Subject: Wheel module for our pipe inspection robot

We are a small firm that builds inspection robots to order, each for a single customer. We need a wheel module: a unit that raises one driven wheel and one free wheel against the outside of a pipe and folds them away again. We need about twelve a year.

The robot weighs 16 kg and runs on two modules, so count on 4 kg for each wheel. It works on 219 and 273 mm pipe, level and on vertical risers, and must climb at 0.35 m/s. Both wheels must stay on the pipe on either size and ride over weld beads. If the electrical supply is cut on a riser, the driven wheel must hold.

The module clamps to two parallel frame tubes, 28 mm in diameter and 206 mm apart between centres. It may be 280 mm wide. Folded, it may stand 320 mm high, and the wheels must rise at least 150 mm from there. Aim for 5.8 kg.

The robot supplies 24 V, up to 65 W per module, with CAN, on an M12 five-pole lead. It also has oil at 40 bar, kept steady by a relieving valve, on two hoses that end in G1/8 and M5 fittings. Use either supply or both.

It works outdoors in rain and is hosed down afterwards. Crews set the robot down on gravel. They also service the wheels on a bench with no oil connected, and want the drive out without taking the wheels apart.

This is a premium product: reliability comes before price, but not waste. Our maker is a small machine shop. It can make simple jigs but cannot pay for moulds or dies, and one fitter builds each module.

**Design reasoning**

## What a riser asks of the wheels

Each module carries 8 kg. On a riser that is 8 × 9.81 = 78 N of pull, all from one driven wheel. I press each wheel on with 250 N. The drive then holds down to a friction of 78 / 250 = 0.31 and, with rolling loss, climbs down to 92 / 250 = 0.37. Polyurethane on dry steel should give about 0.6.

The lift therefore has to push the pair with 500 N anywhere in its travel. If friction in the lift is low, the push reaches about 650 N. The arms are sized for that: 360 N on the driven roller and 300 N on the free wheel.

## Getting 150 mm of rise out of a low package

| Option | Result |
|---|---|
| Upright ram | 175 mm of stroke plus about 60 mm for piston and ends is 235 mm closed. Arms and wheels add 204 mm. Too high. |
| Single swinging arm | Low, but it tips the wheel pair by 66° over the travel. |
| Parallelogram with a lying cylinder | Low, and the head stays level. Chosen. |

The links are 167 mm long and swing 65.6°, which raises the head 175 mm. The inner links are bell cranks. A cylinder between them pushes a cross piece forward, and two short links pull the cranks.

An electric screw could do the same, but it would need a spring to ride over welds. With oil, a relieving valve gives that.

A 22 mm bore at 40 bar gives 380 mm² × 4 N/mm² = 1,520 N out. With the 12 mm rod it gives 1,070 N in. The crank's lever changes with position:

| Links | Needed for 500 N | Available |
|---|---|---|
| Folded | 79 N·m | 97 N·m |
| Level | 83.5 N·m | 105 N·m |
| Fully raised | 57 N·m | 67 N·m |

The margin also has to carry the weight of the head and the friction. It is thinnest when fully raised. Two light springs only keep the links' play to one side.

## Two wheels that meet the pipe at different heights

Plain cylinders would touch the pipe at a point and wander. The driven roller is an hourglass, 86 mm at the waist and 138 mm at the rims, hollowed to a radius of 113 mm. A 219 mm pipe sits in the waist and a 273 mm pipe bears on the rims. The free wheel is a pair of cones that centres both.

On 219 mm pipe the cones touch 32 mm before the roller. With rigid arms the roller would hang free. So each arm has a fin that bears on one end of a sliding polyurethane buffer, and the two arms act as a rocker. At full grip the idler yields 10° (30 mm) and the fork rises 1° (3 mm). The buffer's levers are 42.7 and 39.3 mm, so the load splits fairly evenly, about 55% on the roller. Its force is 360 × 159 / 42.7 = 1,340 N.

## Finding room for a 160 mm drive

A gearmotor with brake, encoder and driver is 160 mm long. Bolted outside the fork, it would reach 262 mm from the centre plane, where 140 is allowed. Laid along the arm, it would need a bevel gear and an outside chain. So it goes inside the roller, which turns on two hollow stub axles, and its back stands 120 mm from the centre plane.

- Torque: 0.16 N·m × 56 × 0.8 = 7.2 N·m. With rolling loss the riser asks 92 N × 0.069 m = 6.3 N·m at the rims.
- Speed: 5,040 / 56 = 90 rpm, or 0.405 m/s at the waist.
- Power: full torque at full speed would be 68 W, more than the supply gives. The climb itself takes 92 × 0.35 = 32 W at the pipe.

The motor is screwed by its face into a turned tube. An Oldham coupling takes up misalignment between motor and roller. Double-row 50 × 65 × 12 bearings keep the stub axles square when the fork legs twist. The far one locates the roller and the near one floats.

## What each family is made from

Twelve a year and no moulds or dies mean bar, plate, sheet and section.

| Pieces | Material | Process | What it asks of the shape |
|---|---|---|---|
| Side plates, rear bar, clamp caps, head sides | 6061-T6 | Milled | Pockets and bores that straight cutters reach |
| Links | 6061-T6 | Laser-cut, reamed | Flat, 6 mm thick, reamed pivot holes |
| Fork legs, idler strips | 6061-T4 | Laser-cut, bent, welded, then aged | Bores finished after ageing |
| Fork root | 6061-T6 | Sawn box section | 60 × 30 × 3 mm |
| Pivot and crank pins | Stainless 303 | Turned | Circlip grooves |
| Head stubs | Stainless 304 | Turned, riveted | Plain end to upset |
| Barrel; gland; piston | 6061-T6; phosphor bronze; acetal | Turned | Barrel honed and hard anodised |
| Tread, cones, buffer | Polyurethane (TPU) | Turned from cast rod | Tread and cones bonded to aluminium |
| Shield | 5052-H32, 2 mm | Laser-cut, rolled, bent | Takes the gravel |

Bearings, bushes, gearmotor, seals, plugs, lock pin and fasteners are bought.

## Wires, oil and water

The M12 lead enters the far clamp block. A pocket there holds the drive board under a 3 mm cover with an O-ring. The board carries the fuse, brake switches and a chopper for the energy of a descent. One 5 mm cable runs along the far outer link and the fork leg, with a loop at each pivot, to a plug on the gearmotor. G1/8 raises the module and M5 folds it. The gearmotor is IP67, so its back can stand in the rain. That grade does not cover a hose's jet, so its maker must confirm IPX5 as well.

Screws, lock nuts and circlips are stainless, because blackened steel would rust first. Stainless A2-70 yields at 450 N/mm², so M3, M4, M5 and M8 screws are tightened to 0.8, 1.8, 3.6 and 15 N·m, which stresses them to 265 N/mm² at most. Set screws get half as much. The two M3 screws of the drive board get only 0.3 N·m, because they press on nylon spacers: 500 N on 20 mm² is 25 N/mm². The four M8 screws of the rear bar then clamp with 4 × 9.4 = 37.5 kN, and friction alone holds 0.15 × 37.5 = 5.6 kN against the cylinder's 1.5 kN.

## Building it and getting the drive out

1. Weld the head and both arms, and dress the weld toe at the front of the idler's cross plate. Age the arms, then ream the pivots and bore the fork's rings in line.
2. Build the roller with its bearings and stub axles. The near axle slides 3.5 mm inward, so the fork passes over both. Six screws then draw it into its ring.
3. Push in the motor tube from the far side and fit six screws. For service, the same six screws and one plug release the drive, and the roller stays in the fork as long as it is held against the far leg.
4. Fit buffer and arms to the head, and the cylinder to the rear bar.
5. Join the links, then add side plates, caps, shield and cable.

When there is no oil, the fitter lifts the head and pushes a 5 mm ball-lock pin through the cross piece from the near side. The pin then stands just ahead of the guide rod, which is fixed in the rear bar, and the lift cannot fold. A bar wedged under the head could be knocked out and drop it on the fitter's hands. Head, arms and wheels weigh about 4.1 kg and load the pin with 4.1 × 9.81 × 0.126 / 0.0515 = 98 N, and the two springs add 32 N. That makes 130 N, or 3.3 N/mm² over its two sheared sections.

## Check against the brief

The model that follows does not have the oil lock that I ask for below, and it must not be released before the lock is in it.

| Target | Verdict |
|---|---|
| 28 mm tubes, 206 mm apart | Met: split clamps, six M5 each |
| Width 280 mm | Met: 245 mm |
| Folded height 320 mm | Met: 265 mm, or 291 mm with the idler on its upper stop |
| Rise 150 mm | Met: 175 mm |
| Mass 5.8 kg | Missed: the parts add up to about 6.6 kg, to be weighed. Question to the buyer: may each module weigh 0.8 kg more, plus the oil lock, and does the robot's 16 kg allow for it? |
| Climb at 0.35 m/s | Torque and speed met: 6.3 of 7.2 N·m, and 0.405 m/s at the waist. Grip on wet pipe to be tested; if its friction is below 0.37, the cylinder must press harder and the arms be checked for it |
| 219 and 273 mm pipe | Met by geometry; buffer stiffness to be tested |
| Weld beads | To be tested with the robot's valve and the oil lock. The lock yields only above 40 bar, so the arms must be checked at that pressure |
| Hold without electricity | To be tested: the brake needs 0.1 N·m at the motor |
| 24 V, 65 W | Met while driving: the driver is set to 2.6 A, or 62 W, and the brake adds 1.5 W. Lifting the brake takes 5 W for a moment, while the wheel still stands |
| Rain and hosing | To be tested; screws, lock nuts and circlips are stainless |
| Oil at G1/8 and M5 | Met: both ports are in the barrel. The oil lock must take the same fittings |
| M12 five-pole lead with CAN | Plug and CAN met. Question to the buyer: can the robot put a brake-release signal on the fifth pole? Without it the brake stays closed |
| Set down on gravel | To be tested on the 2 mm shield |
| Bench service without oil | Met: the lock pin carries the 130 N, and its balls keep it from being knocked out |
| Drive out, wheels whole | Met: six screws and one plug free it |
| No moulds or dies | Met: drilling and welding jigs only |
| Price | Not costed |

These weak spots are still open:

- On the pipe nothing locks the lift mechanically, so the grip depends on the robot's valve. A burst hose on a riser would drop the robot, and there the need for reliability is missed. The cylinder needs an oil lock that keeps its pressure, yields at welds before they overload the arms, and can be let off by hand before bench service. The pressure at which it yields, the arms' strength at that pressure and its place on the barrel have to be worked out.
- When fully raised, the lift has about 10 N·m left for weight and friction. The weight takes 4.1 × 9.81 × 0.114 = 4.6 N·m and the springs 1.5 N·m, so about 4 N·m is left for friction. That friction has to be measured; if it is higher, the cylinder needs a larger bore.
- The idler strips are the most stressed members, at an estimated 100 to 125 MPa beside the cross plate's front weld. That weld toe is dressed for this reason, but its fatigue life must be worked out before release.
- The mass went into the internal drive, its bearings and the stronger arms. If the buyer cannot allow the extra 0.8 kg, these must be made lighter.

design.py (build123d, millimetres) builds the pieces and their assembly, and ends with product, the parts list, where each made piece names the folder of its shop programs. Its other words: bodies: what moves as one, the first standing still; joins: how the copies of a body hold; joints: a tree, each at 0 in the pose drawn; after: joints that move first; holds_by: the pair that keeps a setting, or hand, or load; loose: taken away before the rest moves; stops: copies that meet at the end of a range; loops: pins that close a linkage; springs: their two ends; cables: drawn only; order: each copy with the way it comes from, and how far; show: about six seconds of the product at work; stands: false if it is held, hung or bolted down; mounted: what a wall, door or bench holds; bends: pressed aside as the other moves; part_of: the larger machine; in_place: wound, tied or threaded where it sits; carries: the load of its use; yearly: how many are made in a year; spec: the ratings, loads, sizes and flows of such a product; aside: pushed off its place meanwhile; drives: what moves each axis; tools: tool points with their payload. Part 1 of 3:

FILE: design.py
"""Wheel module of a pipe inspection robot: a driven roller and an idler on a parallelogram that a cylinder raises."""
from math import asin, atan2, cos, degrees, hypot, radians, sin, tan

from build123d import *


# Flat pieces are drawn as seen from the side. On pieces that lie across the module, z is the distance from its centre plane.

# Fits and fastenings
RUN, PRESS, EDGE = 0.04, 0.045, 0.5  # off a running shaft, onto a pressed one, chamfer
PLAY, WELD_PLAY, CLIP_PLAY = 0.25, 0.4, 0.1  # end play beside a plate, beside a weldment, and in a circlip's groove
SEAT_GRIP, BOND = {21: 0.01, 65: 0.035}, 0.1  # off the seat of an outer ring that turns (21 M7, 65 P7), onto a bonded bore
PITCH = {3: 0.5, 4: 0.7, 5: 0.8, 6: 1, 8: 1.25}
TAP_DRILL = {3: 2.5, 4: 3.3, 5: 4.2, 6: 5, 8: 6.8}
CLEAR = {3: 3.4, 4: 4.5, 5: 5.5, 6: 6.6, 8: 9}
SINK = 2.24  # ISO 10642 head, times the thread
PIN, BIG_PIN, PIN_TIP, PIN_BORE = 10, 12, 1.3, 4
BUSH_WALL, BUSH_LENGTH, BUSH_FLANGE = 1, 7, 1  # ISO 3547 flanged bushes
KEY_SOCKET = (3, 3, 4.5)  # across flats, deep, drilled: holds a stud while it is tightened
CIRCLIP = {10: (9.6, 1, 1.8), 12: (11.5, 1, 2.1), 32: (30.3, 1.5, 3.6)}  # DIN 471: groove, thickness, width

# Parallelogram
PIVOT = (0, 114)
LINK_OFFSET = (-25.5, -24.5)
LINK_LENGTH, LINK_ANGLE = 167, 139
LINK_T, LINK_W, LINK_END = 6, 19, 12.5
LINK_HOLE, LINK_HOLE_PITCH, LINK_HOLES = 12, 23, 7
CRANK_IN, CRANK_DRAWN = 38, 200  # the inner link is drawn at this angle, where its rows of holes lie level
CRANK_PIN, CRANK_PIN_END, TIE_AT, TIE_D, TIE_THREAD = (28, -63.5), 53.5, (-44, -31.5), 13, (5, 12)
CRANK_HOLE, CRANK_HOLE_PITCH, CRANK_ROW_PITCH, CRANK_FIRST_HOLE = 9, 13.7, 12, (13.4, -69.5)
CRANK_ROWS = [[*range(11), 12], [k + 0.5 for k in range(12)], range(7), [k - 0.5 for k in range(4)], range(3)]
BOSS_D, BOSS_HOLE, BOSS_HOLE_AT, PIVOT_BORE, PIVOT_HEAD = 28, 3, 49, 6, (14, 1.5)
STUB_COLLAR, STUB_HEAD, CRANK_COLLAR, BOLT_SEAT = 22, 12, 20, 6  # the collars, and the bolt's seat in the side plate
SHORT_LENGTH, SHORT_IN, SHORT_END, SHORT_W, SHORT_SLOT = 96.5, 25, 14, 22, (68, 13)

# Base
PLATE_IN, PLATE_T, PLATE_FOOT, WINDOW = 55, 8, 24, ((11, 92, 10), (*PIVOT, -13), (-12.5, 99.5, 5.5))
CLAMP_X, CLAMP_Y, CLAMP_LENGTH, CLAMP_HEIGHT, CLAMP_BLEND = 15.5, 103, 61, 57, 5
FRAME_TUBE, CLAMP_PINCH = 28, 0.15  # 28 mm frame tube; each half is this much short of a half round, so that it grips
CAP_T, CAP_FOOT, CAP_LAND, CAP_TOP, CAP_SEAT, CAP_PITCH, CAP_COUNTERBORE = 19.5, 52, 4, 21, 7, (25, 41), 9
BAR_X, BAR_T, BAR_TOP, BAR_FOOT, BAR_SCREWS = 61, 20, 86, 5, (75, 36)
BAR_HOLE, BAR_HOLES, BAR_BLEND = 6, ((-27, 73), (27, 73)), 2
CLAMP_THREAD, BAR_THREAD, ANCHOR = 11, 19, (3, 30)
DOWEL, DOWEL_SEAT = (8.4, 10, 8), 4.5  # hollow dowels, H7/m6, shut in round the bar's screws
BAR_STEP = (28, 8)  # height and depth of the step in its front, below the barrel
BAR_POCKETS, BAR_POCKET_DEPTH = ((-36.5, 55.5, 31, 25), (36.5, 55.5, 31, 25), (0, 76.5, 42, 12)), 17
BOX, BOX_FLOOR, END_POCKET = (49, 45, 23, 13), (49, 25, 27, 7), (13, 23, 6.5, 4.2)  # length, height, depth and corner
FRONT_POCKET, JOINT_POCKET = (14, 48, 6.5, 4.2), (15, 11.5, 15, 3.2)  # the same: ahead of the clamp, and between its screws under the cap
FRONT_POCKET_AT, JOINT_POCKET_Y = (-22.5, 51), 21.25
NEAR_POCKETS = ((0, 57, 53, 23, 7), (0, 57, 27, 31, 7), (0, 20, 53, 31, 7))  # the same, after the place along the clamp
FAR_POCKETS = ((0, *BOX), (0, *BOX_FLOOR), *[(way * 17, 15, 25, 31, 7) for way in (1, -1)])
COVER, COVER_R, COVER_T, COVER_PLAY, BOX_THREAD = (58, 54), 4.2, 3, 0.2, 6.2  # closes the far pocket
GASKET_CORD, GASKET_LAND, GASKET_GROOVE = 1.5, 1, (2.1, 1.15)  # face groove of a 55 x 1.5 O-ring to ISO 3601: 23 % squeeze, 73 % full
RESISTOR_AT, RESISTOR_TAB, RESISTOR_LEADS, RESISTOR_THREAD = (-7, -6.5), 1.3, (16, 5.08), 5.5  # TO-220 on the pocket's floor
BOARD, BOARD_T, BOARD_SCREWS, BOARD_HOLE, BOARD_GAP = (30, 42), 1.6, ((0, 17), (0, -17)), 3.2, 3
PLUGS, PLUG_PITCH = {"J1": (10.5, 5), "J2": (-10.5, 5), "J3": (10.5, -11)}, 2.5  # first pin of each JST XH
INLET_Y, INLET_THREAD, OUTLET_THREAD, CABLE_D = 77.5, 16, 12, 5  # M16 x 1.5 for an M12 flange plug, M12 x 1.5 for a cable gland
LINK_TIES, LEG_TIES, TIE_BAND, SOCKET_END = (106.5, 129.5), (114, 122), (2.5, 1), (26, 32)  # cable ties; outlet of the angled socket, along and across its plug
SHIELD_T, SHIELD_R, SHIELD_BEND_R, SHIELD_FLAT = 2, 95, 2.5, 2.5
SHIELD_NOSE, SHIELD_WING, SHIELD_TONGUE, SHIELD_TAB, SHIELD_ROUND = -178, -23, 37.5, 95, 11
SHIELD_HOLE, SHIELD_PITCH, SHIELD_FIRST_HOLE, SHIELD_SCREW_Y, SHIELD_SCREW_PITCH = 9, (15.2, 13.5), -157.5, 83, 30

# Cylinder and slide
CYLINDER_Z, BARREL_D, BARREL_FRONT, BARREL_REAR = 50, 32, -41, 92
BORE, BARREL_WAIST, ROD_D, PISTON_LENGTH, GLAND_THREAD, GLAND_SPIGOT = 22, 27, 12, 28, 25, 16  # inside and middle of the cylinder
GLAND_D, GLAND_LENGTH, GLAND_NOSE = 36, 10, (26, 4)
GLAND_STOP, GLAND_SEAT, SPANNER_HOLE = (18, 1), (25.2, 3), 4  # land for the piston, seat of a 22 x 1.5 O-ring, hook spanner to DIN 1810 B
ROD_SEAL, WIPER = (15.3, -7, 2.7), (18, 3.5)  # groove of a 12 x 2 O-ring to ISO 3601, seat of a 12 x 18 wiper
COLLAR_D, COLLAR_AF, FRONT_COLLAR, REAR_COLLAR, COLLAR_SEAT = 40, 36, (16, 27), 7, 3  # the rear collar's flats key the barrel to the bar
SEAL_GROOVE, CROSS_PIN_DEPTH, ROD_STUD, PISTON_STUD, ROD_LOCK = 3.2, 12, 13, 19, 4  # M8 at both ends of the rod
PISTON_PLAY = 0.2  # leaves room for the bore's coat, and for the acetal to grow in warm oil
STROKE_OUT, STROKE_IN, WORKING_BAR = 5, 68, 40
PORT, PORT_PITCH, PORT_DRILL, PORT_DEPTH = 9.728, 0.907, 8.8, 9  # G1/8 to ISO 228
ROD_PORT, CHAMBER_D = 5, 23.4  # M5 port to the rod's side, and the room that it opens into
SLIDER_FRONT, SLIDER_BACK, SLIDER_H, LUG_W, LUG_T, LUG_SCREW = -10, 11, 20, 23, 14, (-3, 11)
SLIDER_BEVEL = (3, 30)  # depth, and angle to the front face: the idler's shoe passes here when the module is folded
INDEX_Z, INDEX_D, INDEX_BORE, INDEX_AHEAD, INDEX_LENGTH, INDEX_TURN = 18, 14, 9, 142, 212, 30
INDEX_HOLE, INDEX_PITCH, INDEX_HOLES, INDEX_FIRST, INDEX_THREADS = 3, 4, 25, 7.5, (5, 12)
YOKE_D, YOKE_LENGTH, YOKE_NECK, YOKE_POST, GUIDE_D, GUIDE_LENGTH = 19, 25, (8, 15), 18, 6, 189  # tail of the yoke and guide rod
SPRING_D, SPRING_WIRE, SPRING_COILS, SPRING_FREE, SPRING_Y, ANCHOR_X, SLEEVE_LENGTH = 16, 1.1, 19, 35, 18, 67, 11
LOCK_PIN, LOCK_HEAD, LOCK_AWAY = (5, 30), (12, 20), 140  # ball-lock pin for the bench; the guide rod ends just behind it

# Head, from the inner link's upper pin
HEAD_IN, HEAD_OUT, CHEEK_OUT, CHEEK_FOOT, CHEEK_TOP, CHEEK_BLEND, HEAD_FRONT = 25, 34, 40.5, 15, 57.5, 2, -35.5
TUBE_D, CHEEK_BEVEL = 20, 6
FORK_PIN, IDLER_PIN, ARM_SWING, IDLER_DROP = (5, 42.5), (37.5, 42.5), 10, 18
TOOTH_W, TOOTH_TOP, STOP_FLOOR, STOP_R = 6, 33, 17.5, 3.2  # the idler's tail lands on a tooth between the arms
ARM_HALF, ARM_W, ARM_SLEEVE = 30, 30, 16
FIN_T = 10
FORK_FIN, IDLER_FIN, FIN_HEEL, FIN_SLOT = (5, 33), (11, 39), -3, FIN_T + WELD_PLAY  # where each fin leaves its arm
BUFFER_AT, BUFFER_TILT, BUFFER_D, BUFFER_LENGTH, BUFFER_ROD, BUFFER_ROD_UP, SHOE_T = (28, 2), 6, 32, 76, 10, 3, 5
BUFFER_SEAT, BUFFER_THREAD, BUFFER_HOLE, BUFFER_HOLE_AT = (11, 5), (5, 12), (2, 5), 31
BUFFER_SLIDE, BUFFER_SLOT, BUFFER_GROOVE, BUFFER_GIVE = (-3, 7), 10.4, 11, 2  # travel toward the fork, slot, floor of the side grooves and their run-out
GUIDE_W, GUIDE_FACE, GUIDE_PEG, PEG_END, CHANNEL = 14, 16.7, -20, 11.7, (14.1, 1.5)  # the buffer's guides, and their channels in the head

# Fork
FORK_LENGTH, FORK_ANGLE = 176, 154.5
ROOT_TAIL, ROOT_WALL, ROOT_R, ROOT_HOLE, ROOT_HOLE_X, ROOT_BAY = 11, 3, 3, 26, 22, (5, 4.5)
LEG_T, LEG_OUT, LEG_KNEE, LEG_BEND, LEG_R = 6, 101.5, 85, 58, 7
RIB_T, RIB_H, RIB_TIP = 5, 9, 132.5
RING_D, RING_BORE, RING_CIRCLE = 78, 53, 66
RING_SEAT, RING_FACING = 80, 1  # the cup's seat, faced square to the bore after welding
CUP_D, CUP_BORE, CUP_MOUTH, CUP_EYE, CUP_LUG = 55, 46, 50, 31, (17, 10)
CUP_THROAT = (51, 69)  # from and to where the far cup guides the motor's tube
CUP_SPIGOT, CUP_FLOAT = 1.5, 3.5  # centres each cup in its ring; the near cup slides in its bearing, so that the fork goes on

# Drive roller
ROLLER_D, ROLLER_WAIST, ROLLER_HALF, ROLLER_RIM, ROLLER_MOUTH, ROLLER_TURN = 138, 86, 76, 4, 126, 23
ROLLER_HOLE, ROLLER_ROWS, ROLLER_RINGS, ROLLER_RING_STEP = 5, 12, 7, 11.6
STAR_CIRCLE, STAR_D, STAR_LUG, STAR_FACE, STAR_PLATE_T, STAR_T = 90, 102, 13, 70, 3, 4
HUB_D, HUB_PLAY, HUB_BORE, HUB_END, LEDGE = 70, 0.07, 60, 53, 55
CORE_D, CORE_END_D, CORE_LEDGE, LUG_RING = 74, 73, (55, 5), (79, 100, 11)  # the tread's core, and the rings that the hubs are screwed to
CORE_WAIST, CORE_RELIEF = (71, 22), (72, 52)  # bore and half length, under the tread's waist and out to the hubs
DISH_NECK, DISH_WALL = (19, 32), 1.75  # from and to where each dish sits on the core, and its wall along the radius
MAIN_BEARING, RACE_SHOULDER = (50, 65, 12), 54  # 3810: its two rows hold the cup square against the leg's twist
SNAP_RING = (48.8, 1.5, 2.3, 4)  # SW 50: groove, thickness, width and gap
MOTOR_D, MOTOR_STACK = 42, (70, 40, 20, 30)  # lengths of gearbox, motor, brake, and encoder with driver
MOTOR_PILOT, MOTOR_CIRCLE, MOTOR_THREAD, MOTOR_SHAFT = (28, 2), 35, 9, (12, 25)  # face of a 42 mm planetary gearbox, with four M4
MOTOR_FACE, MOTOR_PLAY, MOTOR_TURN, MOTOR_PLUG = 40, 0.1, 30, (17, 7)  # the plug's foot lies so far from the axis and the back
MOUNT_D, MOUNT_FLOOR, MOUNT_FLANGE = 44, 3, 1.5  # the motor's tube
KEY, KEY_PROUD, KEYWAY_DEPTH = (4, 16), 1.5, 1.8  # DIN 6885 A
COUPLING_D, COUPLING_AF, COUPLING_COLLAR, COUPLING_PLAY, COUPLING_SLIDE = 24, 18, 1.5, 0.15, 0.5  # Oldham coupling
BLOCK, BLOCK_R, BLOCK_T, LEAD_IN = (30, 35), 8, 15.5, 0.8
DISC_T, DISC_CIRCLE, NEST_D, NEST_FLOOR = 3, 61, 44, 2

# Idler
IDLER_LENGTH, IDLER_ANGLE, IDLER_TURN = 195, 34, 31.5
STRIP_T, STRIP_R, STRIP_KNEES, STRIP_SLOT, STRIP_SLOTS = 5, 5, (90, 120), 13, ((17, 81), (127, 172))
CROSS_PLATE, CROSS_PLATE_T = (-1, 47), 10  # its tail lies on the pivot sleeve and is welded to it
CONE_IN, CONE_OUT, CONE_SMALL, CONE_BIG, CONE_CROWN = 7, 61, 76, 107, 54
RIM_D, RIM_BORE, RIM_STEP, WEB_OUT, WEB_T, WEB_HOLE, WEB_CIRCLE, NAVE_D, NAVE_BORE, NAVE_END = 62, 56, (58, 56), 53, 3, 10, 40, 25, 19, 55
IDLER_BEARING, NAVE_FLOAT, RIM_RELIEF, AXLE_D, AXLE_THREAD = (12, 21, 5), 0.15, 59, 11.99, (8, 17)  # 6801
WASHER_D, WASHER_H, WASHER_FLOOR, WASHER_BORE = 20, 5, 2, 15


def polar(length, angle, start=(0, 0)):
    return start[0] + length * cos(radians(angle)), start[1] + length * sin(radians(angle))


def on(origin, angle, x, y=0):
    """A point of a link that lies at that angle."""
    return polar(y, angle + 90, polar(x, angle, origin))


# Places that follow from the sizes
LINK_PIVOT = on(PIVOT, 0, *LINK_OFFSET)
HEAD = polar(LINK_LENGTH, LINK_ANGLE, PIVOT)
TUBE_AT = on(HEAD, 0, *LINK_OFFSET)
CRANK_ANGLE = LINK_ANGLE - CRANK_DRAWN
CRANK_TOP = polar(LINK_LENGTH, CRANK_DRAWN)
LINK_SPOTS = [(LINK_LENGTH / 2 + (k - LINK_HOLES // 2) * LINK_HOLE_PITCH, 0) for k in range(LINK_HOLES)]
CRANK_SPOTS = [on(CRANK_FIRST_HOLE, 0, -k * CRANK_HOLE_PITCH, row * CRANK_ROW_PITCH) for row, steps in enumerate(CRANK_ROWS) for k in steps]
CRANK_PIN_AT = on(PIVOT, CRANK_ANGLE, *CRANK_PIN)
SHORT_ANGLE = degrees(asin((CRANK_PIN_AT[1] - CYLINDER_Z) / SHORT_LENGTH))
SLIDER_AT = polar(-SHORT_LENGTH, SHORT_ANGLE, CRANK_PIN_AT)
FORK_AT, IDLER_AT = on(HEAD, 0, *FORK_PIN), on(HEAD, 0, *IDLER_PIN)
ROLLER_AT, CONES_AT = polar(FORK_LENGTH, FORK_ANGLE, FORK_AT), polar(IDLER_LENGTH, IDLER_ANGLE, IDLER_AT)
BUFFER_PIN, CHANNEL_FLOOR = on(BUFFER_AT, BUFFER_TILT, 0, BUFFER_ROD_UP), HEAD_IN + CHANNEL[1]
PLATE_OUT, CRANK_OUT, SHORT_OUT = PLATE_IN + PLATE_T, CRANK_IN + LINK_T, SHORT_IN + LINK_T
LINK_OUT = BOSS_FACE = PLATE_IN - BUSH_FLANGE - PLAY
LINK_IN = LINK_OUT - LINK_T
TUBE_HALF = LINK_IN - BUSH_FLANGE - PLAY
SLIDER_HALF = SHORT_IN - BUSH_FLANGE - PLAY
CHEEK_IN, ARM_CLIP, HEAD_CLIP = ARM_HALF + BUSH_FLANGE + WELD_PLAY, CHEEK_OUT + WELD_PLAY, LINK_OUT + PLAY
CLAMP_Z, CLAMP_TOP = PLATE_FOOT + CLAMP_HEIGHT / 2, PLATE_FOOT + CLAMP_HEIGHT
CAP_SCREWS = [(i * CAP_PITCH[0], j * CAP_PITCH[1] / 2) for j in (1, -1) for i in (-1, 0, 1)]
JOINT_POCKETS = [(CLAMP_X + i * CAP_PITCH[0] / 2, CLAMP_Z + j * JOINT_POCKET_Y) for j in (1, -1) for i in (-1, 1)]
COVER_SCREWS = [(i * BOX[0] / 2, j * BOX[1] / 2) for i in (-1, 1) for j in (-1, 1)]
COVER_SEAT, BOARD_SEAT, RESISTOR_SEAT = PLATE_IN + COVER_T, PLATE_IN + BOX[2], PLATE_IN + BOX_FLOOR[2]
BOX_HOLES = [(COVER_SCREWS, COVER_SEAT, BOX_THREAD), (BOARD_SCREWS, BOARD_SEAT, BOX_THREAD), ([RESISTOR_AT], RESISTOR_SEAT, RESISTOR_THREAD)]
BOARD_TOP = BOARD_SEAT - BOARD_GAP - BOARD_T
SHIELD_SCREWS = [CLAMP_X + i * SHIELD_SCREW_PITCH / 2 for i in (-1, 1)]
BAR_FRONT, BAR_BACK, END_POCKET_AT = BAR_X - BAR_T / 2, BAR_X + BAR_T / 2, (BAR_X, sum(BAR_SCREWS) / 2)
COLLAR_BACK = BAR_FRONT + COLLAR_SEAT - BARREL_FRONT
THREAD_END, ROD_PORT_AT = GLAND_SPIGOT - GLAND_STOP[1] + EDGE, sum(FRONT_COLLAR) / 2
PISTON_AT = BARREL_FRONT + GLAND_SPIGOT + STROKE_OUT
BORE_DEPTH = GLAND_SPIGOT + STROKE_OUT + PISTON_LENGTH + STROKE_IN
ROD_LENGTH = PISTON_AT - SLIDER_AT[0] - SLIDER_BACK
YOKE_AT = SLIDER_AT[0] - INDEX_AHEAD + INDEX_LENGTH
SPRING_FROM = YOKE_AT + YOKE_POST + 3
SPRING_LENGTH = ANCHOR_X - 1.5 - SPRING_FROM
LOCK_AT = (SLIDER_AT[0] + LUG_SCREW[0], INDEX_Z)
LEG_IN = LEG_OUT - LEG_T
CUP_SEAT = LEG_IN + RING_FACING
LEG_FOOT = LEG_KNEE - (LEG_OUT - ARM_HALF) / tan(radians(LEG_BEND))
ROOT_LIP = polar(LEG_T, LEG_BEND - 90, (LEG_FOOT, ARM_HALF))
CUP_EYE_FOOT = CUP_SEAT - 15
KEYWAY = MOTOR_SHAFT[0] / 2 + KEYWAY_DEPTH
WEB_HOLES = [polar(WEB_CIRCLE / 2, 22.5 + 45 * k) for k in range(8)]
DISC_SCREWS = [polar(DISC_CIRCLE / 2, 30 + 60 * k) for k in range(6)]
HUB_FACE = STAR_FACE - STAR_PLATE_T
MAIN_BEARING_AT, STAR_FOOT = HUB_FACE - MAIN_BEARING[2], HUB_FACE - STAR_T
SNAP_RING_AT = MAIN_BEARING_AT - CLIP_PLAY - SNAP_RING[1]
MOTOR_LENGTH, MOTOR_HOLES = sum(MOTOR_STACK), [polar(MOTOR_CIRCLE / 2, 45 + 90 * k) for k in range(4)]
MOTOR_SCREWS = [on((0, 0), MOTOR_TURN, *at) for at in MOTOR_HOLES]
MOTOR_PLUG_AT = (MOTOR_PLUG[0], 0, MOTOR_PLUG[1] - MOTOR_LENGTH)
MOUNT_END, MOUNT_OUT, SHAFT_END = MOTOR_FACE + MOUNT_FLOOR, LEG_OUT + MOUNT_FLANGE, MOTOR_FACE + MOTOR_SHAFT[1]
DISC_AT = SHAFT_END - KEY[1] - 2 * EDGE
BLOCK_AT, KEY_AT, NEST_TOP = DISC_AT + COUPLING_COLLAR, DISC_AT + KEY[1] / 2, SHAFT_END + EDGE
ROLLER_SAG, ROLLER_SPAN = (ROLLER_D - ROLLER_WAIST) / 2, ROLLER_HALF - ROLLER_RIM
ROLLER_ARC = (ROLLER_SPAN**2 + ROLLER_SAG**2) / (2 * ROLLER_SAG)
NAVE_IN, CROSS_PLATE_FOOT = CONE_IN + 3, ARM_SLEEVE / 2 + CROSS_PLATE_T
LINK_WEB = (LINK_HOLE + LINK_W) / 4
RIB_CABLE = LEG_OUT + RIB_H + CABLE_D / 2 + 0.1
BOTTOM = (Align.CENTER, Align.CENTER, Align.MIN)
CUT = Mode.SUBTRACT


# Sketches and features that several pieces share
def corner(sketch, x, y):
    return sketch.vertices().sort_by_distance((x, y, 0))[0]


def rounded(*corners):
    """A polygon; a third number rounds that corner."""
    with BuildSketch() as shape:
        with BuildLine():
            Polyline(*[c[:2] for c in corners], close=True)
        make_face()
        for x, y, r in (c for c in corners if len(c) > 2):
            fillet(corner(shape, x, y), r)
    return shape.sketch


def lobed(*lobes):
    """An outline drawn anticlockwise round circles (x, y, r); a negative r is a hollow."""
    ways = []
    for a, b in zip(lobes, lobes[1:] + lobes[:1]):
        ways.append(degrees(atan2(b[1] - a[1], b[0] - a[0]) + asin((a[2] - b[2]) / hypot(b[0] - a[0], b[1] - a[1]))))
    with BuildSketch() as shape:
        with BuildLine():
            for k, (x, y, r) in enumerate(lobes):
                come, go, after = ways[k - 1], ways[k], lobes[(k + 1) % len(lobes)]
                sweep = (go - come) % 360 if r > 0 else -((come - go) % 360)
                ThreePointArc(*[polar(r, come + sweep * f - 90, (x, y)) for f in (0, 0.5, 1)])
                Line(polar(r, go - 90, (x, y)), polar(after[2], go - 90, after))
        make_face()
    return shape.sketch


def section(*corners):
    """Half section of a turned piece, as (diameter, z); a third number chamfers that corner."""
    with BuildSketch() as shape:
        with BuildLine():
            Polyline(*[(c[0] / 2, c[1]) for c in corners], close=True)
        make_face()
        for d, z, size in (c for c in corners if len(c) > 2):
            chamfer(corner(shape, d / 2, z), size)
    return Plane.XZ * shape.sketch


def tube_section(bore, d, z0, z1, edge=0.3):
    return section((bore, z0, edge), (d, z0, edge), (d, z1, edge), (bore, z1, edge))


def clip_end(size, face, bore=0):
    """The end of a pin beyond a face, with its DIN 471 groove."""
    groove, thick, _ = CIRCLIP[size]
    d, outer = size - RUN, face + thick + CLIP_PLAY
    return [(d, face), (groove, face), (groove, outer), (d, outer), (d, outer + PIN_TIP, EDGE), (bore, outer + PIN_TIP)]


def stud(d, pitch, shoulder, length):
    """A threaded end from its shoulder to its tip, with a relief; a negative length points down."""
    way, core = length / abs(length), d - 1.5 * pitch
    return [(core, shoulder), (core, shoulder + way * 2 * pitch), (d, shoulder + way * 2 * pitch), (d, shoulder + length, 0.7 * pitch)]


def flipped(corners):
    return [(c[0], -c[1], *c[2:]) for c in reversed(corners)]


def pilot_depth(d, depth):
    return depth + 3 * PITCH[d]


def point(d):
    """The height of a drill's point."""
    return d / 2 / tan(radians(70))


def tapped(d, depth):
    """A blind tapped hole below z = 0, with its drilled run-out."""
    core, deep = TAP_DRILL[d], pilot_depth(d, depth)
    with BuildPart() as hole:
        revolve(section((0, 0), (d, 0), (d, -depth), (core, -depth), (core, -deep), (0, -deep - point(core))), Axis.Z)
    return hole.part


def drilled(d, depth):
    with BuildPart() as hole:
        revolve(section((0, 0), (d, 0), (d, -depth), (0, -depth - point(d))), Axis.Z)
    return hole.part


def socket(across, top, depth):
    with BuildPart() as key:
        with BuildSketch(Plane.XY.offset(top)):
            RegularPolygon(across / 2, 6, major_radius=False)
        extrude(amount=-depth)
    return key.part


def key_socket(top):
    across, deep, pilot = KEY_SOCKET
    return socket(across, top, deep) + Pos(0, 0, top) * drilled(across - 0.05, pilot)


def facing(origin, outward):
    return Plane(origin=origin, z_dir=outward).location


def ring_of(circle, count, start=0):
    return [polar(circle / 2, start + k * 360 / count) for k in range(count)]


def bent(path, thick, radius):
    """The edge of a bent strip whose left face follows the path."""
    ways = [degrees(atan2(b[1] - a[1], b[0] - a[0])) for a, b in zip(path, path[1:])]
    left, right = [], []
    for spot, come, go in zip(path, ways[:1] + ways, ways + ways[-1:]):
        across = polar(thick / cos(radians(go - come) / 2), (come + go) / 2 - 90, spot)
        left.append(spot if come == go else (*spot, radius + thick * (go < come)))
        right.append(across if come == go else (*across, radius + thick * (go > come)))
    return rounded(*right, *reversed(left))


def star(valley, tip, width, root_r, tip_r):
    with BuildSketch() as shape:
        with PolarLocations(0, 6):
            Rectangle(tip / 2, width, align=(Align.MIN, Align.CENTER))
        Circle(tip / 2, mode=Mode.INTERSECT)
        Circle(valley / 2)
        fillet([v for v in shape.vertices() if abs(hypot(v.X, v.Y) - valley / 2) < 0.01], root_r)
        if tip_r:
            fillet([v for v in shape.vertices() if abs(hypot(v.X, v.Y) - tip / 2) < 0.01 and abs(sin(3 * atan2(v.Y, v.X))) > 0.01], tip_r)
    return shape.sketch


# Base
def side_plate_with(clamp_pockets):
    with BuildPart() as plate:
        outline = lobed((-21.5, PLATE_FOOT + 10, 10), (BAR_X + 3, PLATE_FOOT + 8, 8), (BAR_X, BAR_SCREWS[0], 11), (56, 126, -39.5),
                        (*PIVOT, 17.5), (*LINK_PIVOT, 13), (-43, 72, -11.5))
        extrude(Plane.XY.offset(PLATE_IN) * outline, PLATE_T, dir=(0, 0, 1))
        left, right = CLAMP_X - CLAMP_LENGTH / 2, CLAMP_X + CLAMP_LENGTH / 2
        block = rounded((left, PLATE_FOOT), (right, PLATE_FOOT), (right, CLAMP_TOP, 1), (left, CLAMP_TOP, 1))
        extrude(Plane.XY.offset(PLATE_OUT) * block, CLAMP_Y - PLATE_OUT, dir=(0, 0, 1))
        root = plate.edges().filter_by_position(Axis.Z, PLATE_OUT, PLATE_OUT).filter_by_position(Axis.X, left - 1, right + 1)
        fillet(root.filter_by_position(Axis.Y, PLATE_FOOT + 1, CLAMP_TOP + 1), CLAMP_BLEND)
        extrude(Plane.XY.offset(PLATE_IN) * lobed(*WINDOW), PLATE_T + CLAMP_BLEND, dir=(0, 0, 1), mode=CUT)
        with Locations((CLAMP_X, CLAMP_Z, CLAMP_Y + CLAMP_PINCH)):
            Cylinder(FRAME_TUBE / 2, CLAMP_LENGTH, rotation=(0, 90, 0), mode=CUT)
        pockets = [*[((CLAMP_X + x, CLAMP_Z), size) for x, *size in clamp_pockets], (END_POCKET_AT, END_POCKET),
                   (FRONT_POCKET_AT, FRONT_POCKET)]  # behind the clamp, the bar and the links
        for at, (length, height, depth, r) in pockets:
            with BuildSketch(Plane.XY.offset(PLATE_IN)):
                with Locations(at):
                    RectangleRounded(length, height, r)
            extrude(amount=depth, mode=CUT)
        length, height, depth, r = JOINT_POCKET
        with BuildSketch(Plane.XY.offset(CLAMP_Y)):
            with Locations(*JOINT_POCKETS):
                RectangleRounded(length, height, r)
        extrude(amount=-depth, mode=CUT)
        with Locations(PIVOT):
            Hole(BIG_PIN / 2 + BUSH_WALL)
        with Locations(facing((*LINK_PIVOT, PLATE_IN), (0, 0, -1))):
            CounterBoreHole(3, PIN / 2, BOLT_SEAT)
        with Locations(*[facing((BAR_X, z, PLATE_IN), (0, 0, -1)) for z in BAR_SCREWS]):
            CounterBoreHole(CLEAR[8] / 2, DOWEL[1] / 2, DOWEL_SEAT)
        with Locations(*[(CLAMP_X + x, CLAMP_Z + y, CLAMP_Y) for x, y in CAP_SCREWS]):
            add(tapped(5, CLAMP_THREAD), mode=CUT)
        with Locations(*[facing((x, z, SHIELD_SCREW_Y), (0, way, 0)) for x in SHIELD_SCREWS for z, way in ((PLATE_FOOT, -1), (CLAMP_TOP, 1))]):
            add(tapped(5, CLAMP_THREAD), mode=CUT)
    return plate.part


def make_side_plate_near():
    return side_plate_with(NEAR_POCKETS)


def round_the_box(out):
    """The outline that lies so far outside the far clamp's pocket."""
    length, height, _, r = BOX
    with BuildSketch() as shape:
        RectangleRounded(length + 2 * out, height + 2 * out, r + out)
    return shape.sketch


def make_side_plate_far():
    """Its pocket is the sealed box of the drive board. The cover is screwed down on metal, and the O-ring lies inside its screws"""
    far, (wide, deep) = mirror(side_plate_with(FAR_POCKETS), Plane.XY), GASKET_GROOVE
    groove = round_the_box(GASKET_LAND + wide) - round_the_box(GASKET_LAND)
    with BuildPart() as plate:
        add(far)
        with BuildSketch(Plane.XY.offset(-PLATE_IN)):
            with Locations((CLAMP_X, CLAMP_Z)):
                RectangleRounded(*COVER, COVER_R)
        extrude(amount=PLATE_IN - COVER_SEAT, mode=CUT)
        extrude(Pos(CLAMP_X, CLAMP_Z, -COVER_SEAT) * groove, deep, dir=(0, 0, -1), mode=CUT)
        for spots, seat, depth in BOX_HOLES:
            with Locations(*[(CLAMP_X + x, CLAMP_Z + y, -seat) for x, y in spots]):
                add(tapped(3, depth), mode=CUT)
        for way, d in ((1, INLET_THREAD), (-1, OUTLET_THREAD)):
            with Locations(facing((CLAMP_X + way * CLAMP_LENGTH / 2, CLAMP_Z, -INLET_Y), (way, 0, 0))):
                Hole(d / 2, 10)
    return plate.part


def make_board_cover():
    with BuildPart() as cover:
        with BuildSketch():
            RectangleRounded(COVER[0] - 2 * COVER_PLAY, COVER[1] - 2 * COVER_PLAY, COVER_R)
        extrude(amount=COVER_T)
        with Locations(*[(x, y, COVER_T) for x, y in COVER_SCREWS]):
            CounterSinkHole(CLEAR[3] / 2, SINK * 3 / 2, counter_sink_angle=90)
    return cover.part


def make_drive_board():
    with BuildPart() as board:
        Box(*BOARD, BOARD_T, align=BOTTOM)
        with Locations(*BOARD_SCREWS):
            Hole(BOARD_HOLE / 2)
    return board.part


def make_clamp_cap():
    with BuildPart() as cap:
        half = [(CAP_FOOT / 2, 0), (CAP_FOOT / 2, CAP_LAND), (CAP_TOP / 2, CAP_T)]
        extrude(Plane.YZ * rounded(*half, *[(-y, z) for y, z in reversed(half)]), CLAMP_LENGTH / 2, both=True)
        with Locations((0, 0, -CLAMP_PINCH)):
            Cylinder(FRAME_TUBE / 2, CLAMP_LENGTH, rotation=(0, 90, 0), mode=CUT)
        with Locations(*[(x, y, CAP_T) for x, y in CAP_SCREWS]):
            CounterBoreHole(CLEAR[5] / 2, CAP_COUNTERBORE / 2, CAP_T - CAP_SEAT)
    return cap.part


def bar_outline():
    half = [(SPRING_Y + 11, BAR_FOOT, 6), (PLATE_IN, PLATE_FOOT + 2), (PLATE_IN, BAR_TOP)]
    return rounded(*half, *[(-c[0], *c[1:]) for c in reversed(half)])


def make_rear_bar():
    """Drawn as seen from behind, standing on its front face."""
    with BuildPart() as bar:
        extrude(bar_outline(), BAR_T, dir=(0, 0, 1))
        fillet(bar.edges().filter_by(Axis.X).group_by(Axis.Y)[-1], BAR_BLEND)
        Box(2 * PLATE_IN, *BAR_STEP, align=(Align.CENTER, Align.MIN, Align.MIN), mode=CUT)
        with Locations((0, CYLINDER_Z)):
            Hole(BARREL_D / 2)
        with Locations((-SPRING_Y, INDEX_Z), (SPRING_Y, INDEX_Z)):  # spring tunnels
            Hole(SPRING_D / 2 + 1)
        with Locations((0, INDEX_Z)):
            Hole(GUIDE_D / 2)
        with Locations(*BAR_HOLES):
            Hole(BAR_HOLE / 2)
        with BuildSketch():  # nest of the barrel's collar
            with Locations((0, CYLINDER_Z)):
                RectangleRounded(COLLAR_D + 1, COLLAR_AF + 0.1, 8)
        extrude(amount=COLLAR_SEAT, mode=CUT)
        with BuildSketch(Plane.XY.offset(BAR_T)):  # lightening pockets in the back
            for x, y, length, height in BAR_POCKETS:
                with Locations((x, y)):
                    RectangleRounded(length, height, 5.5)
        extrude(amount=-BAR_POCKET_DEPTH, mode=CUT)
        with Locations(*[facing((way * PLATE_IN, z, BAR_T / 2), (way, 0, 0)) for way in (1, -1) for z in BAR_SCREWS]):
            add(tapped(8, BAR_THREAD), mode=CUT)
            add(drilled(DOWEL[1], DOWEL_SEAT), mode=CUT)
        with Locations(*[facing((way * SPRING_Y, BAR_FOOT, ANCHOR_X - BAR_FRONT), (0, -1, 0)) for way in (1, -1)]):
            add(tapped(ANCHOR[0], ANCHOR[1] + 1), mode=CUT)
            CounterSinkHole(CLEAR[ANCHOR[0]] / 2, SINK * ANCHOR[0] / 2, INDEX_Z - BAR_FOOT, counter_sink_angle=90)
    return bar.part


def shield_bends():
    """The angle of the shield's flanks, and the width of its tabs."""
    low, high = 0, 90
    for _ in range(40):
        angle = (low + high) / 2
        rise = (SHIELD_R + SHIELD_BEND_R) * (1 - cos(radians(angle))) + SHIELD_FLAT * sin(radians(angle))
        low, high = (angle, high) if rise < PLATE_FOOT - SHIELD_T else (low, angle)
    return angle, SHIELD_TAB - (SHIELD_R + SHIELD_BEND_R) * sin(radians(angle)) - SHIELD_FLAT * cos(radians(angle))


def shield_holes():
    """Along the shield, and round it from its middle."""
    rows = {0: range(13), 1: range(14), 2: range(13), 3: range(10, 14), 4: range(10, 13)}
    return [(SHIELD_FIRST_HOLE + (k - row % 2 / 2) * SHIELD_PITCH[0], row * SHIELD_PITCH[1]) for row in range(-4, 5) for k in rows[abs(row)]]


def shield_outline(tab, tongue=0):
    rear = CLAMP_X + CLAMP_LENGTH / 2
    half = [(rear, tab, 6), (SHIELD_WING + 8, tab, 6), (SHIELD_WING, tab - 24)]
    half += [(SHIELD_WING, tongue, SHIELD_ROUND), (SHIELD_NOSE, tongue, SHIELD_ROUND)] if tongue else []
    return rounded(*half, *[(c[0], -c[1], *c[2:]) for c in reversed(half)])


def make_shield():
    angle, tab = shield_bends()
    mid = SHIELD_R - SHIELD_T / 2
    spread = degrees(SHIELD_TONGUE / mid)
    with BuildPart() as blank:
        extrude(Pos(0, 0, -1) * shield_outline(SHIELD_TAB), PLATE_FOOT + 2, dir=(0, 0, 1))
        sector = rounded((0, SHIELD_R), *[polar(2 * SHIELD_R, way * spread - 90, (0, SHIELD_R)) for way in (-1, 1)])
        extrude(Plane.YZ * sector, -SHIELD_NOSE, dir=(-1, 0, 0))
    with BuildPart() as shield:
        with BuildSketch(Plane.YZ):
            with BuildLine():
                for r, small in ((SHIELD_R, SHIELD_BEND_R), (SHIELD_R - SHIELD_T, SHIELD_BEND_R + SHIELD_T)):
                    belly = CenterArc((0, SHIELD_R), r, -90, angle)
                    flank = PolarLine(belly @ 1, SHIELD_FLAT, angle)
                    knee = JernArc(flank @ 1, flank % 1, small, -angle)
                    PolarLine(knee @ 1, tab, 0)
                Line((0, 0), (0, SHIELD_T))
                Line((SHIELD_TAB, PLATE_FOOT - SHIELD_T), (SHIELD_TAB, PLATE_FOOT))
            make_face()
            mirror(about=Plane.YZ)
        extrude(amount=-SHIELD_NOSE + 1, both=True)
        add(blank.part, mode=Mode.INTERSECT)
        corners = [(x, *at) for x in (SHIELD_NOSE, SHIELD_WING) for at in (polar(mid, way * spread - 90, (0, SHIELD_R)) for way in (1, -1))]
        fillet([shield.edges().sort_by_distance(at)[0] for at in corners], SHIELD_ROUND)
        with Locations(*[Pos(x, 0, SHIELD_R) * Rot(degrees(s / mid), 0, 0) * Pos(0, 0, -mid) for x, s in shield_holes()]):
            Cylinder(SHIELD_HOLE / 2, 3 * SHIELD_T, mode=CUT)
        with Locations(*[(x, way * SHIELD_SCREW_Y) for x in SHIELD_SCREWS for way in (1, -1)]):
            Hole(CLEAR[5] / 2)
    return shield.part


# Cylinder and slide
def make_barrel():
    length, back, seat, relief = BARREL_REAR - BARREL_FRONT, BAR_BACK - BARREL_FRONT, BARREL_D - RUN, GLAND_THREAD + 0.4
    (groove, thick, _), (front, rear), (mouth, deep) = CIRCLIP[BARREL_D], FRONT_COLLAR, GLAND_SEAT
    outside = [(BARREL_D, 0, EDGE), (BARREL_D, front), (COLLAR_D, front, EDGE), (COLLAR_D, rear), (BARREL_WAIST, rear),
               (BARREL_WAIST, COLLAR_BACK - REAR_COLLAR), (COLLAR_D, COLLAR_BACK - REAR_COLLAR), (COLLAR_D, COLLAR_BACK, EDGE), (seat, COLLAR_BACK),
               (seat, back), (groove, back), (groove, back + thick + CLIP_PLAY), (seat, back + thick + CLIP_PLAY), (seat, length, 1)]
    inside = [(PORT, length), (PORT, length - PORT_DEPTH), (PORT_DRILL, length - PORT_DEPTH), (PORT_DRILL, BORE_DEPTH), (BORE, BORE_DEPTH), (BORE, rear),
              (CHAMBER_D, rear - 2.5), (CHAMBER_D, THREAD_END + 3), (relief, THREAD_END + 3), (relief, THREAD_END), (GLAND_THREAD, THREAD_END),
              (GLAND_THREAD, deep), (mouth, deep), (mouth, 0, 0.3)]
    with BuildPart() as barrel:
        revolve(section(*outside, *inside), Axis.Z)
        Box(COLLAR_D + 1, COLLAR_AF, length, align=BOTTOM, mode=Mode.INTERSECT)
        with Locations(facing((0, COLLAR_AF / 2, ROD_PORT_AT), (0, 1, 0))):
            Hole(ROD_PORT / 2, COLLAR_AF / 2)
    return barrel.part


def make_gland():
    nose, (land, proud), (groove, start, wide) = -GLAND_LENGTH - GLAND_NOSE[1], GLAND_STOP, ROD_SEAL
    outside = [(GLAND_NOSE[0], nose, EDGE), (GLAND_NOSE[0], -GLAND_LENGTH), (GLAND_D, -GLAND_LENGTH, 1.5), (GLAND_D, 0, EDGE),
               *stud(GLAND_THREAD, 1.5, 0, GLAND_SPIGOT - proud), (land, GLAND_SPIGOT - proud), (land, GLAND_SPIGOT)]
    inside = [(ROD_D, GLAND_SPIGOT, EDGE), (ROD_D, start + wide), (groove, start + wide), (groove, start), (ROD_D, start),
              (ROD_D, nose + WIPER[1]), (WIPER[0], nose + WIPER[1]), (WIPER[0], nose, 0.3)]
    with BuildPart() as gland:
        revolve(section(*outside, *inside), Axis.Z)
        with Locations(*[facing((way * GLAND_D / 2, 0, -GLAND_LENGTH / 2), (way, 0, 0)) for way in (1, -1)]):
            add(drilled(SPANNER_HOLE, SPANNER_HOLE), mode=CUT)
    return gland.part


def make_piston_rod():
    with BuildPart() as rod:
        revolve(section((0, -ROD_STUD), *reversed(stud(8, PITCH[8], 0, -ROD_STUD)), (ROD_D - RUN, 0, EDGE), (ROD_D - RUN, ROD_LENGTH, EDGE),
                        *stud(8, PITCH[8], ROD_LENGTH, PISTON_STUD), (0, ROD_LENGTH + PISTON_STUD)), Axis.Z)
        add(key_socket(ROD_LENGTH + PISTON_STUD), mode=CUT)
    return rod.part


def make_piston():
    d, root = BORE - PISTON_PLAY, BORE - 4.2
    front, back = (PISTON_LENGTH - SEAL_GROOVE) / 2, (PISTON_LENGTH + SEAL_GROOVE) / 2  # groove for a 17 x 2.5 O-ring to ISO 3601
    with BuildPart() as piston:
        revolve(section((0, 0), (d, 0, EDGE), (d, front), (root, front), (root, back), (d, back),
                        (d, PISTON_LENGTH, EDGE), (0, PISTON_LENGTH)), Axis.Z)
        with Locations(facing((0, 0, 0), (0, 0, -1))):  # blind, so that no oil passes along the thread
            add(tapped(8, PISTON_STUD + 2), mode=CUT)
    return piston.part

def make_cross_piece():
    """Drawn as seen from behind, about the axis of its pins."""
    drop, h, w = INDEX_Z - CYLINDER_Z, SLIDER_H / 2, LUG_W / 2
    with BuildPart() as slider:
        with BuildSketch(Plane.XY.offset(SLIDER_FRONT)):
            add(rounded((SLIDER_HALF, h), (-SLIDER_HALF, h), (-SLIDER_HALF, -h), (-w, -h, 3.5), (-w, drop), (w, drop), (w, -h, 3.5), (SLIDER_HALF, -h)))
            with Locations((0, drop)):
                Circle(w)
        extrude(amount=LUG_T)
        with Locations((0, 0, SLIDER_FRONT)):
            Box(2 * SLIDER_HALF, SLIDER_H, SLIDER_BACK - SLIDER_FRONT, align=BOTTOM)
        top = slider.faces().sort_by(Axis.Y)[-1]
        chamfer(top.edges().sort_by(Axis.Z)[0], SLIDER_BEVEL[0], SLIDER_BEVEL[0] / tan(radians(SLIDER_BEVEL[1])), reference=top)
        with Locations((0, drop)):
            Hole(INDEX_D / 2 + 0.05)
        with Locations((0, 0, SLIDER_BACK)):
            add(tapped(8, ROD_STUD + 2), mode=CUT)
        with Locations(*[facing((way * SLIDER_HALF, 0, 0), (way, 0, 0)) for way in (1, -1)]):
            add(drilled(BIG_PIN, CROSS_PIN_DEPTH + 2), mode=CUT)
        with Locations((0, drop + LUG_SCREW[1], LUG_SCREW[0])):
            Cylinder(2, LUG_W, rotation=(0, 90, 0), mode=CUT)
        with Locations((0, drop, LUG_SCREW[0])):  # lock pin
            Cylinder(LOCK_PIN[0] / 2 + 0.05, LUG_W + 1, rotation=(0, 90, 0), mode=CUT)
        with Locations((0, drop - w / 2, LUG_SCREW[0])):  # set screw
            Cylinder(2, w, rotation=(90, 0, 0), mode=CUT)
        with Locations((0, h / 2, SLIDER_BACK - ROD_LOCK)):  # locks the piston rod
            Cylinder(1.5, h, rotation=(90, 0, 0), mode=CUT)
    return slider.part


def make_cross_pin():
    foot = SLIDER_HALF - CROSS_PIN_DEPTH
    with BuildPart() as pin:
        revolve(section((PIN_BORE, foot), (BIG_PIN + PRESS, foot, EDGE), (BIG_PIN + PRESS, SLIDER_HALF - EDGE), (BIG_PIN - RUN, SLIDER_HALF),
                        *clip_end(BIG_PIN, SHORT_OUT + PLAY, PIN_BORE)), Axis.Z)
    return pin.part


def make_drilled_rod():
    nose, tail = INDEX_THREADS[0], INDEX_LENGTH - INDEX_THREADS[1]
    with BuildPart() as rod:
        revolve(section((10, 0), (INDEX_D, 0, EDGE), (INDEX_D, INDEX_LENGTH, EDGE), (10, INDEX_LENGTH), (10, tail),
                        (INDEX_BORE, tail), (INDEX_BORE, nose), (10, nose)), Axis.Z)  # M10 x 1 at both ends
        with Locations(*[(0, INDEX_D / 2, INDEX_FIRST + k * INDEX_PITCH) for k in range(INDEX_HOLES)]):
            Cylinder(INDEX_HOLE / 2, INDEX_D, rotation=(90, 0, 0), mode=CUT)
        with Locations(Pos(0, 0, INDEX_AHEAD + LUG_SCREW[0]) * Rot(0, 0, -INDEX_TURN)):  # lock pin, level when the rod is in place
            Cylinder(LOCK_PIN[0] / 2 + 0.05, LUG_W, rotation=(0, 90, 0), mode=CUT)
    return rod.part


def make_yoke():
    bore = GUIDE_D + 0.1
    with BuildPart() as yoke:
        revolve(section((bore, -10), *reversed(stud(10, 1, 0, -10)), (YOKE_D, 0, EDGE), (YOKE_D, YOKE_NECK[0]), (INDEX_D, YOKE_NECK[0]),
                        (INDEX_D, YOKE_NECK[1]), (YOKE_D, YOKE_NECK[1]), (YOKE_D, YOKE_LENGTH, EDGE), (bore, YOKE_LENGTH)), Axis.Z)
        with Locations((0, 0, YOKE_POST)):
            Cylinder(2, YOKE_D, rotation=(0, 90, 0), mode=CUT)
    return yoke.part


def make_guide_rod():
    with BuildPart() as rod:
        revolve(section((0, -GUIDE_LENGTH), (GUIDE_D, -GUIDE_LENGTH, EDGE), (GUIDE_D, BAR_T, EDGE), (0, BAR_T)), Axis.Z)
        add(key_socket(BAR_T), mode=CUT)
    return rod.part


def make_spring():
    """Drawn between its sleeve and its anchor screw; the hooks reach round both, and add 9 to its fitted and its free length"""
    with BuildPart() as spring:
        Cylinder(SPRING_D / 2, SPRING_LENGTH, align=BOTTOM)
        Hole(SPRING_D / 2 - SPRING_WIRE)
    return spring.part


def make_spacer(bore, d, z0, z1):
    with BuildPart() as spacer:
        revolve(section((bore, z0), (d, z0, 0.2), (d, z1, 0.2), (bore, z1)), Axis.Z)
    return spacer.part


def make_spring_sleeve():
    return make_spacer(4.1, 6, 0, SLEEVE_LENGTH)


def make_lock_pin():
    """Its head stands on z = 0. The balls near its tip are left out."""
    (d, length), (head, high) = LOCK_PIN, LOCK_HEAD
    with BuildPart() as pin:
        revolve(section((0, -length), (d, -length, EDGE), (d, 0), (head, 0, EDGE), (head, high, EDGE), (0, high)), Axis.Z)
    return pin.part


# Links
def make_short_link():
    with BuildPart() as link:
        with BuildSketch() as shape:
            Rectangle(SHORT_LENGTH, SHORT_W, align=(Align.MIN, Align.CENTER))
            with Locations((0, 0), (SHORT_LENGTH, 0)):
                Circle(SHORT_END)
            fillet([v for v in shape.vertices() if abs(abs(v.Y) - SHORT_W / 2) < 0.01], 25)
            with Locations((SHORT_LENGTH / 2, 0)):
                SlotOverall(*SHORT_SLOT, mode=CUT)
        extrude(amount=LINK_T)
        with Locations((0, 0), (SHORT_LENGTH, 0)):
            Hole(BIG_PIN / 2 + BUSH_WALL)
    return link.part


def make_outer_link():
    with BuildPart() as link:
        with BuildSketch() as shape:
            Rectangle(LINK_LENGTH, LINK_W, align=(Align.MIN, Align.CENTER))
            with Locations((0, 0), (LINK_LENGTH, 0)):
                Circle(LINK_END)
            fillet([v for v in shape.vertices() if abs(abs(v.Y) - LINK_W / 2) < 0.01], 25)
        extrude(amount=LINK_T)
        with Locations(*[(x, y, LINK_T) for x, y in LINK_SPOTS]):
            CounterSinkHole(LINK_HOLE / 2, LINK_HOLE / 2 + EDGE, counter_sink_angle=90)
        with Locations((0, 0), (LINK_LENGTH, 0)):
            Hole(PIN / 2 + BUSH_WALL)
    return link.part


def make_inner_link_near():
    with BuildPart() as link:
        with BuildSketch():
            add(lobed((0, 0, 16.5), (-55.5, 5, -31), (-125, 36, -80.5), (*CRANK_TOP, 13), (-162, -69, 8), (-137, -82, -5), (-124, -76, 8),
                      (35, -74, 10), (25, -45, 20)))
        extrude(amount=LINK_T)
        with Locations(*[(x, y, LINK_T) for x, y in CRANK_SPOTS]):
            CounterSinkHole(CRANK_HOLE / 2, CRANK_HOLE / 2 + EDGE, counter_sink_angle=90)
        with Locations((0, 0)):
            Hole(BIG_PIN / 2)
        with Locations(CRANK_PIN):
            Hole(PIN / 2)
        with Locations((*CRANK_TOP, LINK_T)):
            CounterSinkHole(PIN / 2, STUB_HEAD / 2, counter_sink_angle=90)
        with Locations((*TIE_AT, LINK_T)):
            CounterSinkHole(CLEAR[5] / 2, SINK * 5 / 2, counter_sink_angle=90)
    return link.part


def make_inner_link_far():
    return mirror(make_inner_link_near(), Plane.XY)


def make_pivot_boss():
    """Pressed on the pivot pin, up to the link."""
    with BuildPart() as boss:
        revolve(tube_section(BIG_PIN, BOSS_D, CRANK_OUT, BOSS_FACE, EDGE), Axis.Z)
        with Locations(facing((BOSS_D / 2, 0, BOSS_HOLE_AT), (1, 0, 0))):
            Hole(BOSS_HOLE / 2, BOSS_D / 2)
    return boss.part


def make_pivot_pin():
    """Pressed through the link and its boss, up to its head; its journal runs in the side plate's bush."""
    head, top = PIVOT_HEAD[0], CRANK_IN - PIVOT_HEAD[1]
    with BuildPart() as pin:
        revolve(section((PIVOT_BORE, top), (head, top, EDGE), (head, CRANK_IN), (BIG_PIN + PRESS, CRANK_IN), (BIG_PIN + PRESS, BOSS_FACE - EDGE),
                        (BIG_PIN - RUN, BOSS_FACE), *clip_end(BIG_PIN, PLATE_OUT + PLAY, PIVOT_BORE)), Axis.Z)
    return pin.part


def head_stub_with(*end):
    face = HEAD_OUT + BUSH_FLANGE + WELD_PLAY
    with BuildPart() as stub:
        revolve(section((0, CHANNEL_FLOOR + EDGE), (PIN - RUN, CHANNEL_FLOOR + EDGE, EDGE), (PIN - RUN, face), (STUB_COLLAR, face, 0.3), (STUB_COLLAR, CRANK_IN, 0.3),
                        (PIN + PRESS, CRANK_IN), *end), Axis.Z)
    return stub.part


def make_head_stub():
    """Pressed in up to its collar, and riveted flush in the link's countersink."""
    return head_stub_with((PIN + PRESS, CRANK_OUT - (STUB_HEAD - PIN - PRESS) / 2), (STUB_HEAD, CRANK_OUT), (0, CRANK_OUT))


def make_crank_pin():
    face = SHORT_OUT + BUSH_FLANGE + PLAY
    with BuildPart() as pin:
        revolve(section(*flipped(clip_end(BIG_PIN, PLAY - SHORT_IN)), (BIG_PIN - RUN, face), (CRANK_COLLAR, face, 0.3), (CRANK_COLLAR, CRANK_IN, 0.3),
                        (PIN + PRESS, CRANK_IN), (PIN + PRESS, CRANK_OUT), (PIN - 0.2, CRANK_OUT + 1), (PIN - 0.2, CRANK_PIN_END, EDGE), (0, CRANK_PIN_END)), Axis.Z)
        with Locations(facing((0, 0, pin.part.bounding_box().min.Z), (0, 0, -1))):
            add(drilled(PIN_BORE, CRANK_IN - SHORT_IN), mode=CUT)
    return pin.part


def make_tapped_bar(d, half, thread, depth):
    with BuildPart() as bar:
        revolve(section((0, -half), (d, -half, 0.3), (d, half, 0.3), (0, half)), Axis.Z)
        with Locations(Pos(0, 0, half), Pos(0, 0, -half) * Rot(180, 0, 0)):
            add(tapped(thread, depth), mode=CUT)
    return bar.part


def make_tie_bar():
    return make_tapped_bar(TIE_D, CRANK_IN, *TIE_THREAD)


def make_shoulder_bolt():
    face, shoulder, tip = LINK_IN - PLAY, PLATE_IN + BOLT_SEAT, PLATE_OUT + 8.5
    with BuildPart() as bolt:
        revolve(section((0, face - 2.5), (15, face - 2.5, EDGE), (15, face), (PIN - RUN, face), (PIN - RUN, shoulder, 0.3),
                        *stud(6, PITCH[6], shoulder, tip - shoulder), (0, tip)), Axis.Z)
        add(key_socket(tip), mode=CUT)
    return bolt.part


# Head
def stop_ledge():
    """The line on which the arms land at each end of their swing"""
    h, down, up, low, high = ARM_W / 2, FORK_ANGLE + ARM_SWING, FORK_ANGLE - ARM_SWING, IDLER_ANGLE - IDLER_DROP, IDLER_ANGLE + ARM_SWING
    fork = polar(h / cos(radians(ARM_SWING)), FORK_ANGLE + 90, FORK_PIN)
    idler = polar(h / cos(radians(high - low) / 2), (high + low) / 2 - 90, IDLER_PIN)
    face = IDLER_PIN[0] - h
    return [polar((HEAD_FRONT - fork[0]) / cos(radians(down)), down, fork), fork, (*polar(-17, up, fork), STOP_R), (face - TOOTH_W, TOOTH_TOP),
            (face, TOOTH_TOP), (face, STOP_FLOOR, STOP_R), (*polar((STOP_FLOOR - idler[1]) / sin(radians(high)), high, idler), STOP_R), idler, polar(15, low, idler)]


def guide_channel():
    """It lies along the buffer and opens to the back, where the guide goes in"""
    with BuildSketch() as channel:
        with Locations(BUFFER_PIN):
            SlotCenterToCenter(-2 * GUIDE_PEG, CHANNEL[0], rotation=BUFFER_TILT)
    return channel.sketch


def make_head_side_near():
    tube_x, tube_y = LINK_OFFSET
    with BuildPart() as side:
        with BuildSketch(Plane.XY.offset(HEAD_IN)):
            add(rounded((-42, 23), (-42, CHEEK_FOOT), (HEAD_FRONT, CHEEK_FOOT, 3.5), (HEAD_FRONT, tube_y + 5), (tube_x, tube_y + 5), (tube_x, tube_y + 2),
                        (tube_x + 12, tube_y + 2), (11, -13, 10), (20, -3.5, 8), (40, -3.5, 8), (40, CHEEK_FOOT, 3.2), (43.5, CHEEK_FOOT), (52, 38.5, 6),
                        (52, CHEEK_TOP - CHEEK_BEVEL, 4), (52 - CHEEK_BEVEL, CHEEK_TOP, 4), (-0.5, CHEEK_TOP, 5)))
            with Locations(LINK_OFFSET):
                Circle(TUBE_D / 2, mode=CUT)
        extrude(amount=CHEEK_OUT - HEAD_IN)
        extrude(Plane.XY.offset(HEAD_IN) * rounded((-50, 0), (HEAD_FRONT, 0), *stop_ledge(), (60, 65), (-50, 65)), CHEEK_IN - HEAD_IN, dir=(0, 0, 1), mode=CUT)
        step = rounded((-45, HEAD_OUT), (CHEEK_FOOT, HEAD_OUT, CHEEK_BLEND), (CHEEK_FOOT, CHEEK_OUT), (-45, CHEEK_OUT))
        extrude(Plane.YZ * step, 60, both=True, mode=CUT)
        extrude(Plane.XY.offset(HEAD_IN) * guide_channel(), CHANNEL[1], dir=(0, 0, 1), mode=CUT)
        with Locations(FORK_PIN, IDLER_PIN):
            Hole(PIN / 2)
        Hole(PIN / 2 + BUSH_WALL)
        with Locations((*BUFFER_PIN, HEAD_OUT)):
            CounterBoreHole(CLEAR[5] / 2, BUFFER_SEAT[0] / 2, BUFFER_SEAT[1])
    return side.part


def make_head_side_far():
    return mirror(make_head_side_near(), Plane.XY)


def make_cross_tube():
    with BuildPart() as tube:
        revolve(tube_section(PIN, TUBE_D, -TUBE_HALF, TUBE_HALF), Axis.Z)
    return tube.part


def make_clip_pin(face):
    end = clip_end(PIN, face)
    with BuildPart() as pin:
        revolve(section(*flipped(end), *end), Axis.Z)
        with Locations(Pos(0, 0, end[-1][1]), Pos(0, 0, -end[-1][1]) * Rot(180, 0, 0)):
            add(drilled(2.5, 2), mode=CUT)
    return pin.part


def make_arm_pin():
    return make_clip_pin(ARM_CLIP)


def make_head_pin():
    return make_clip_pin(HEAD_CLIP)
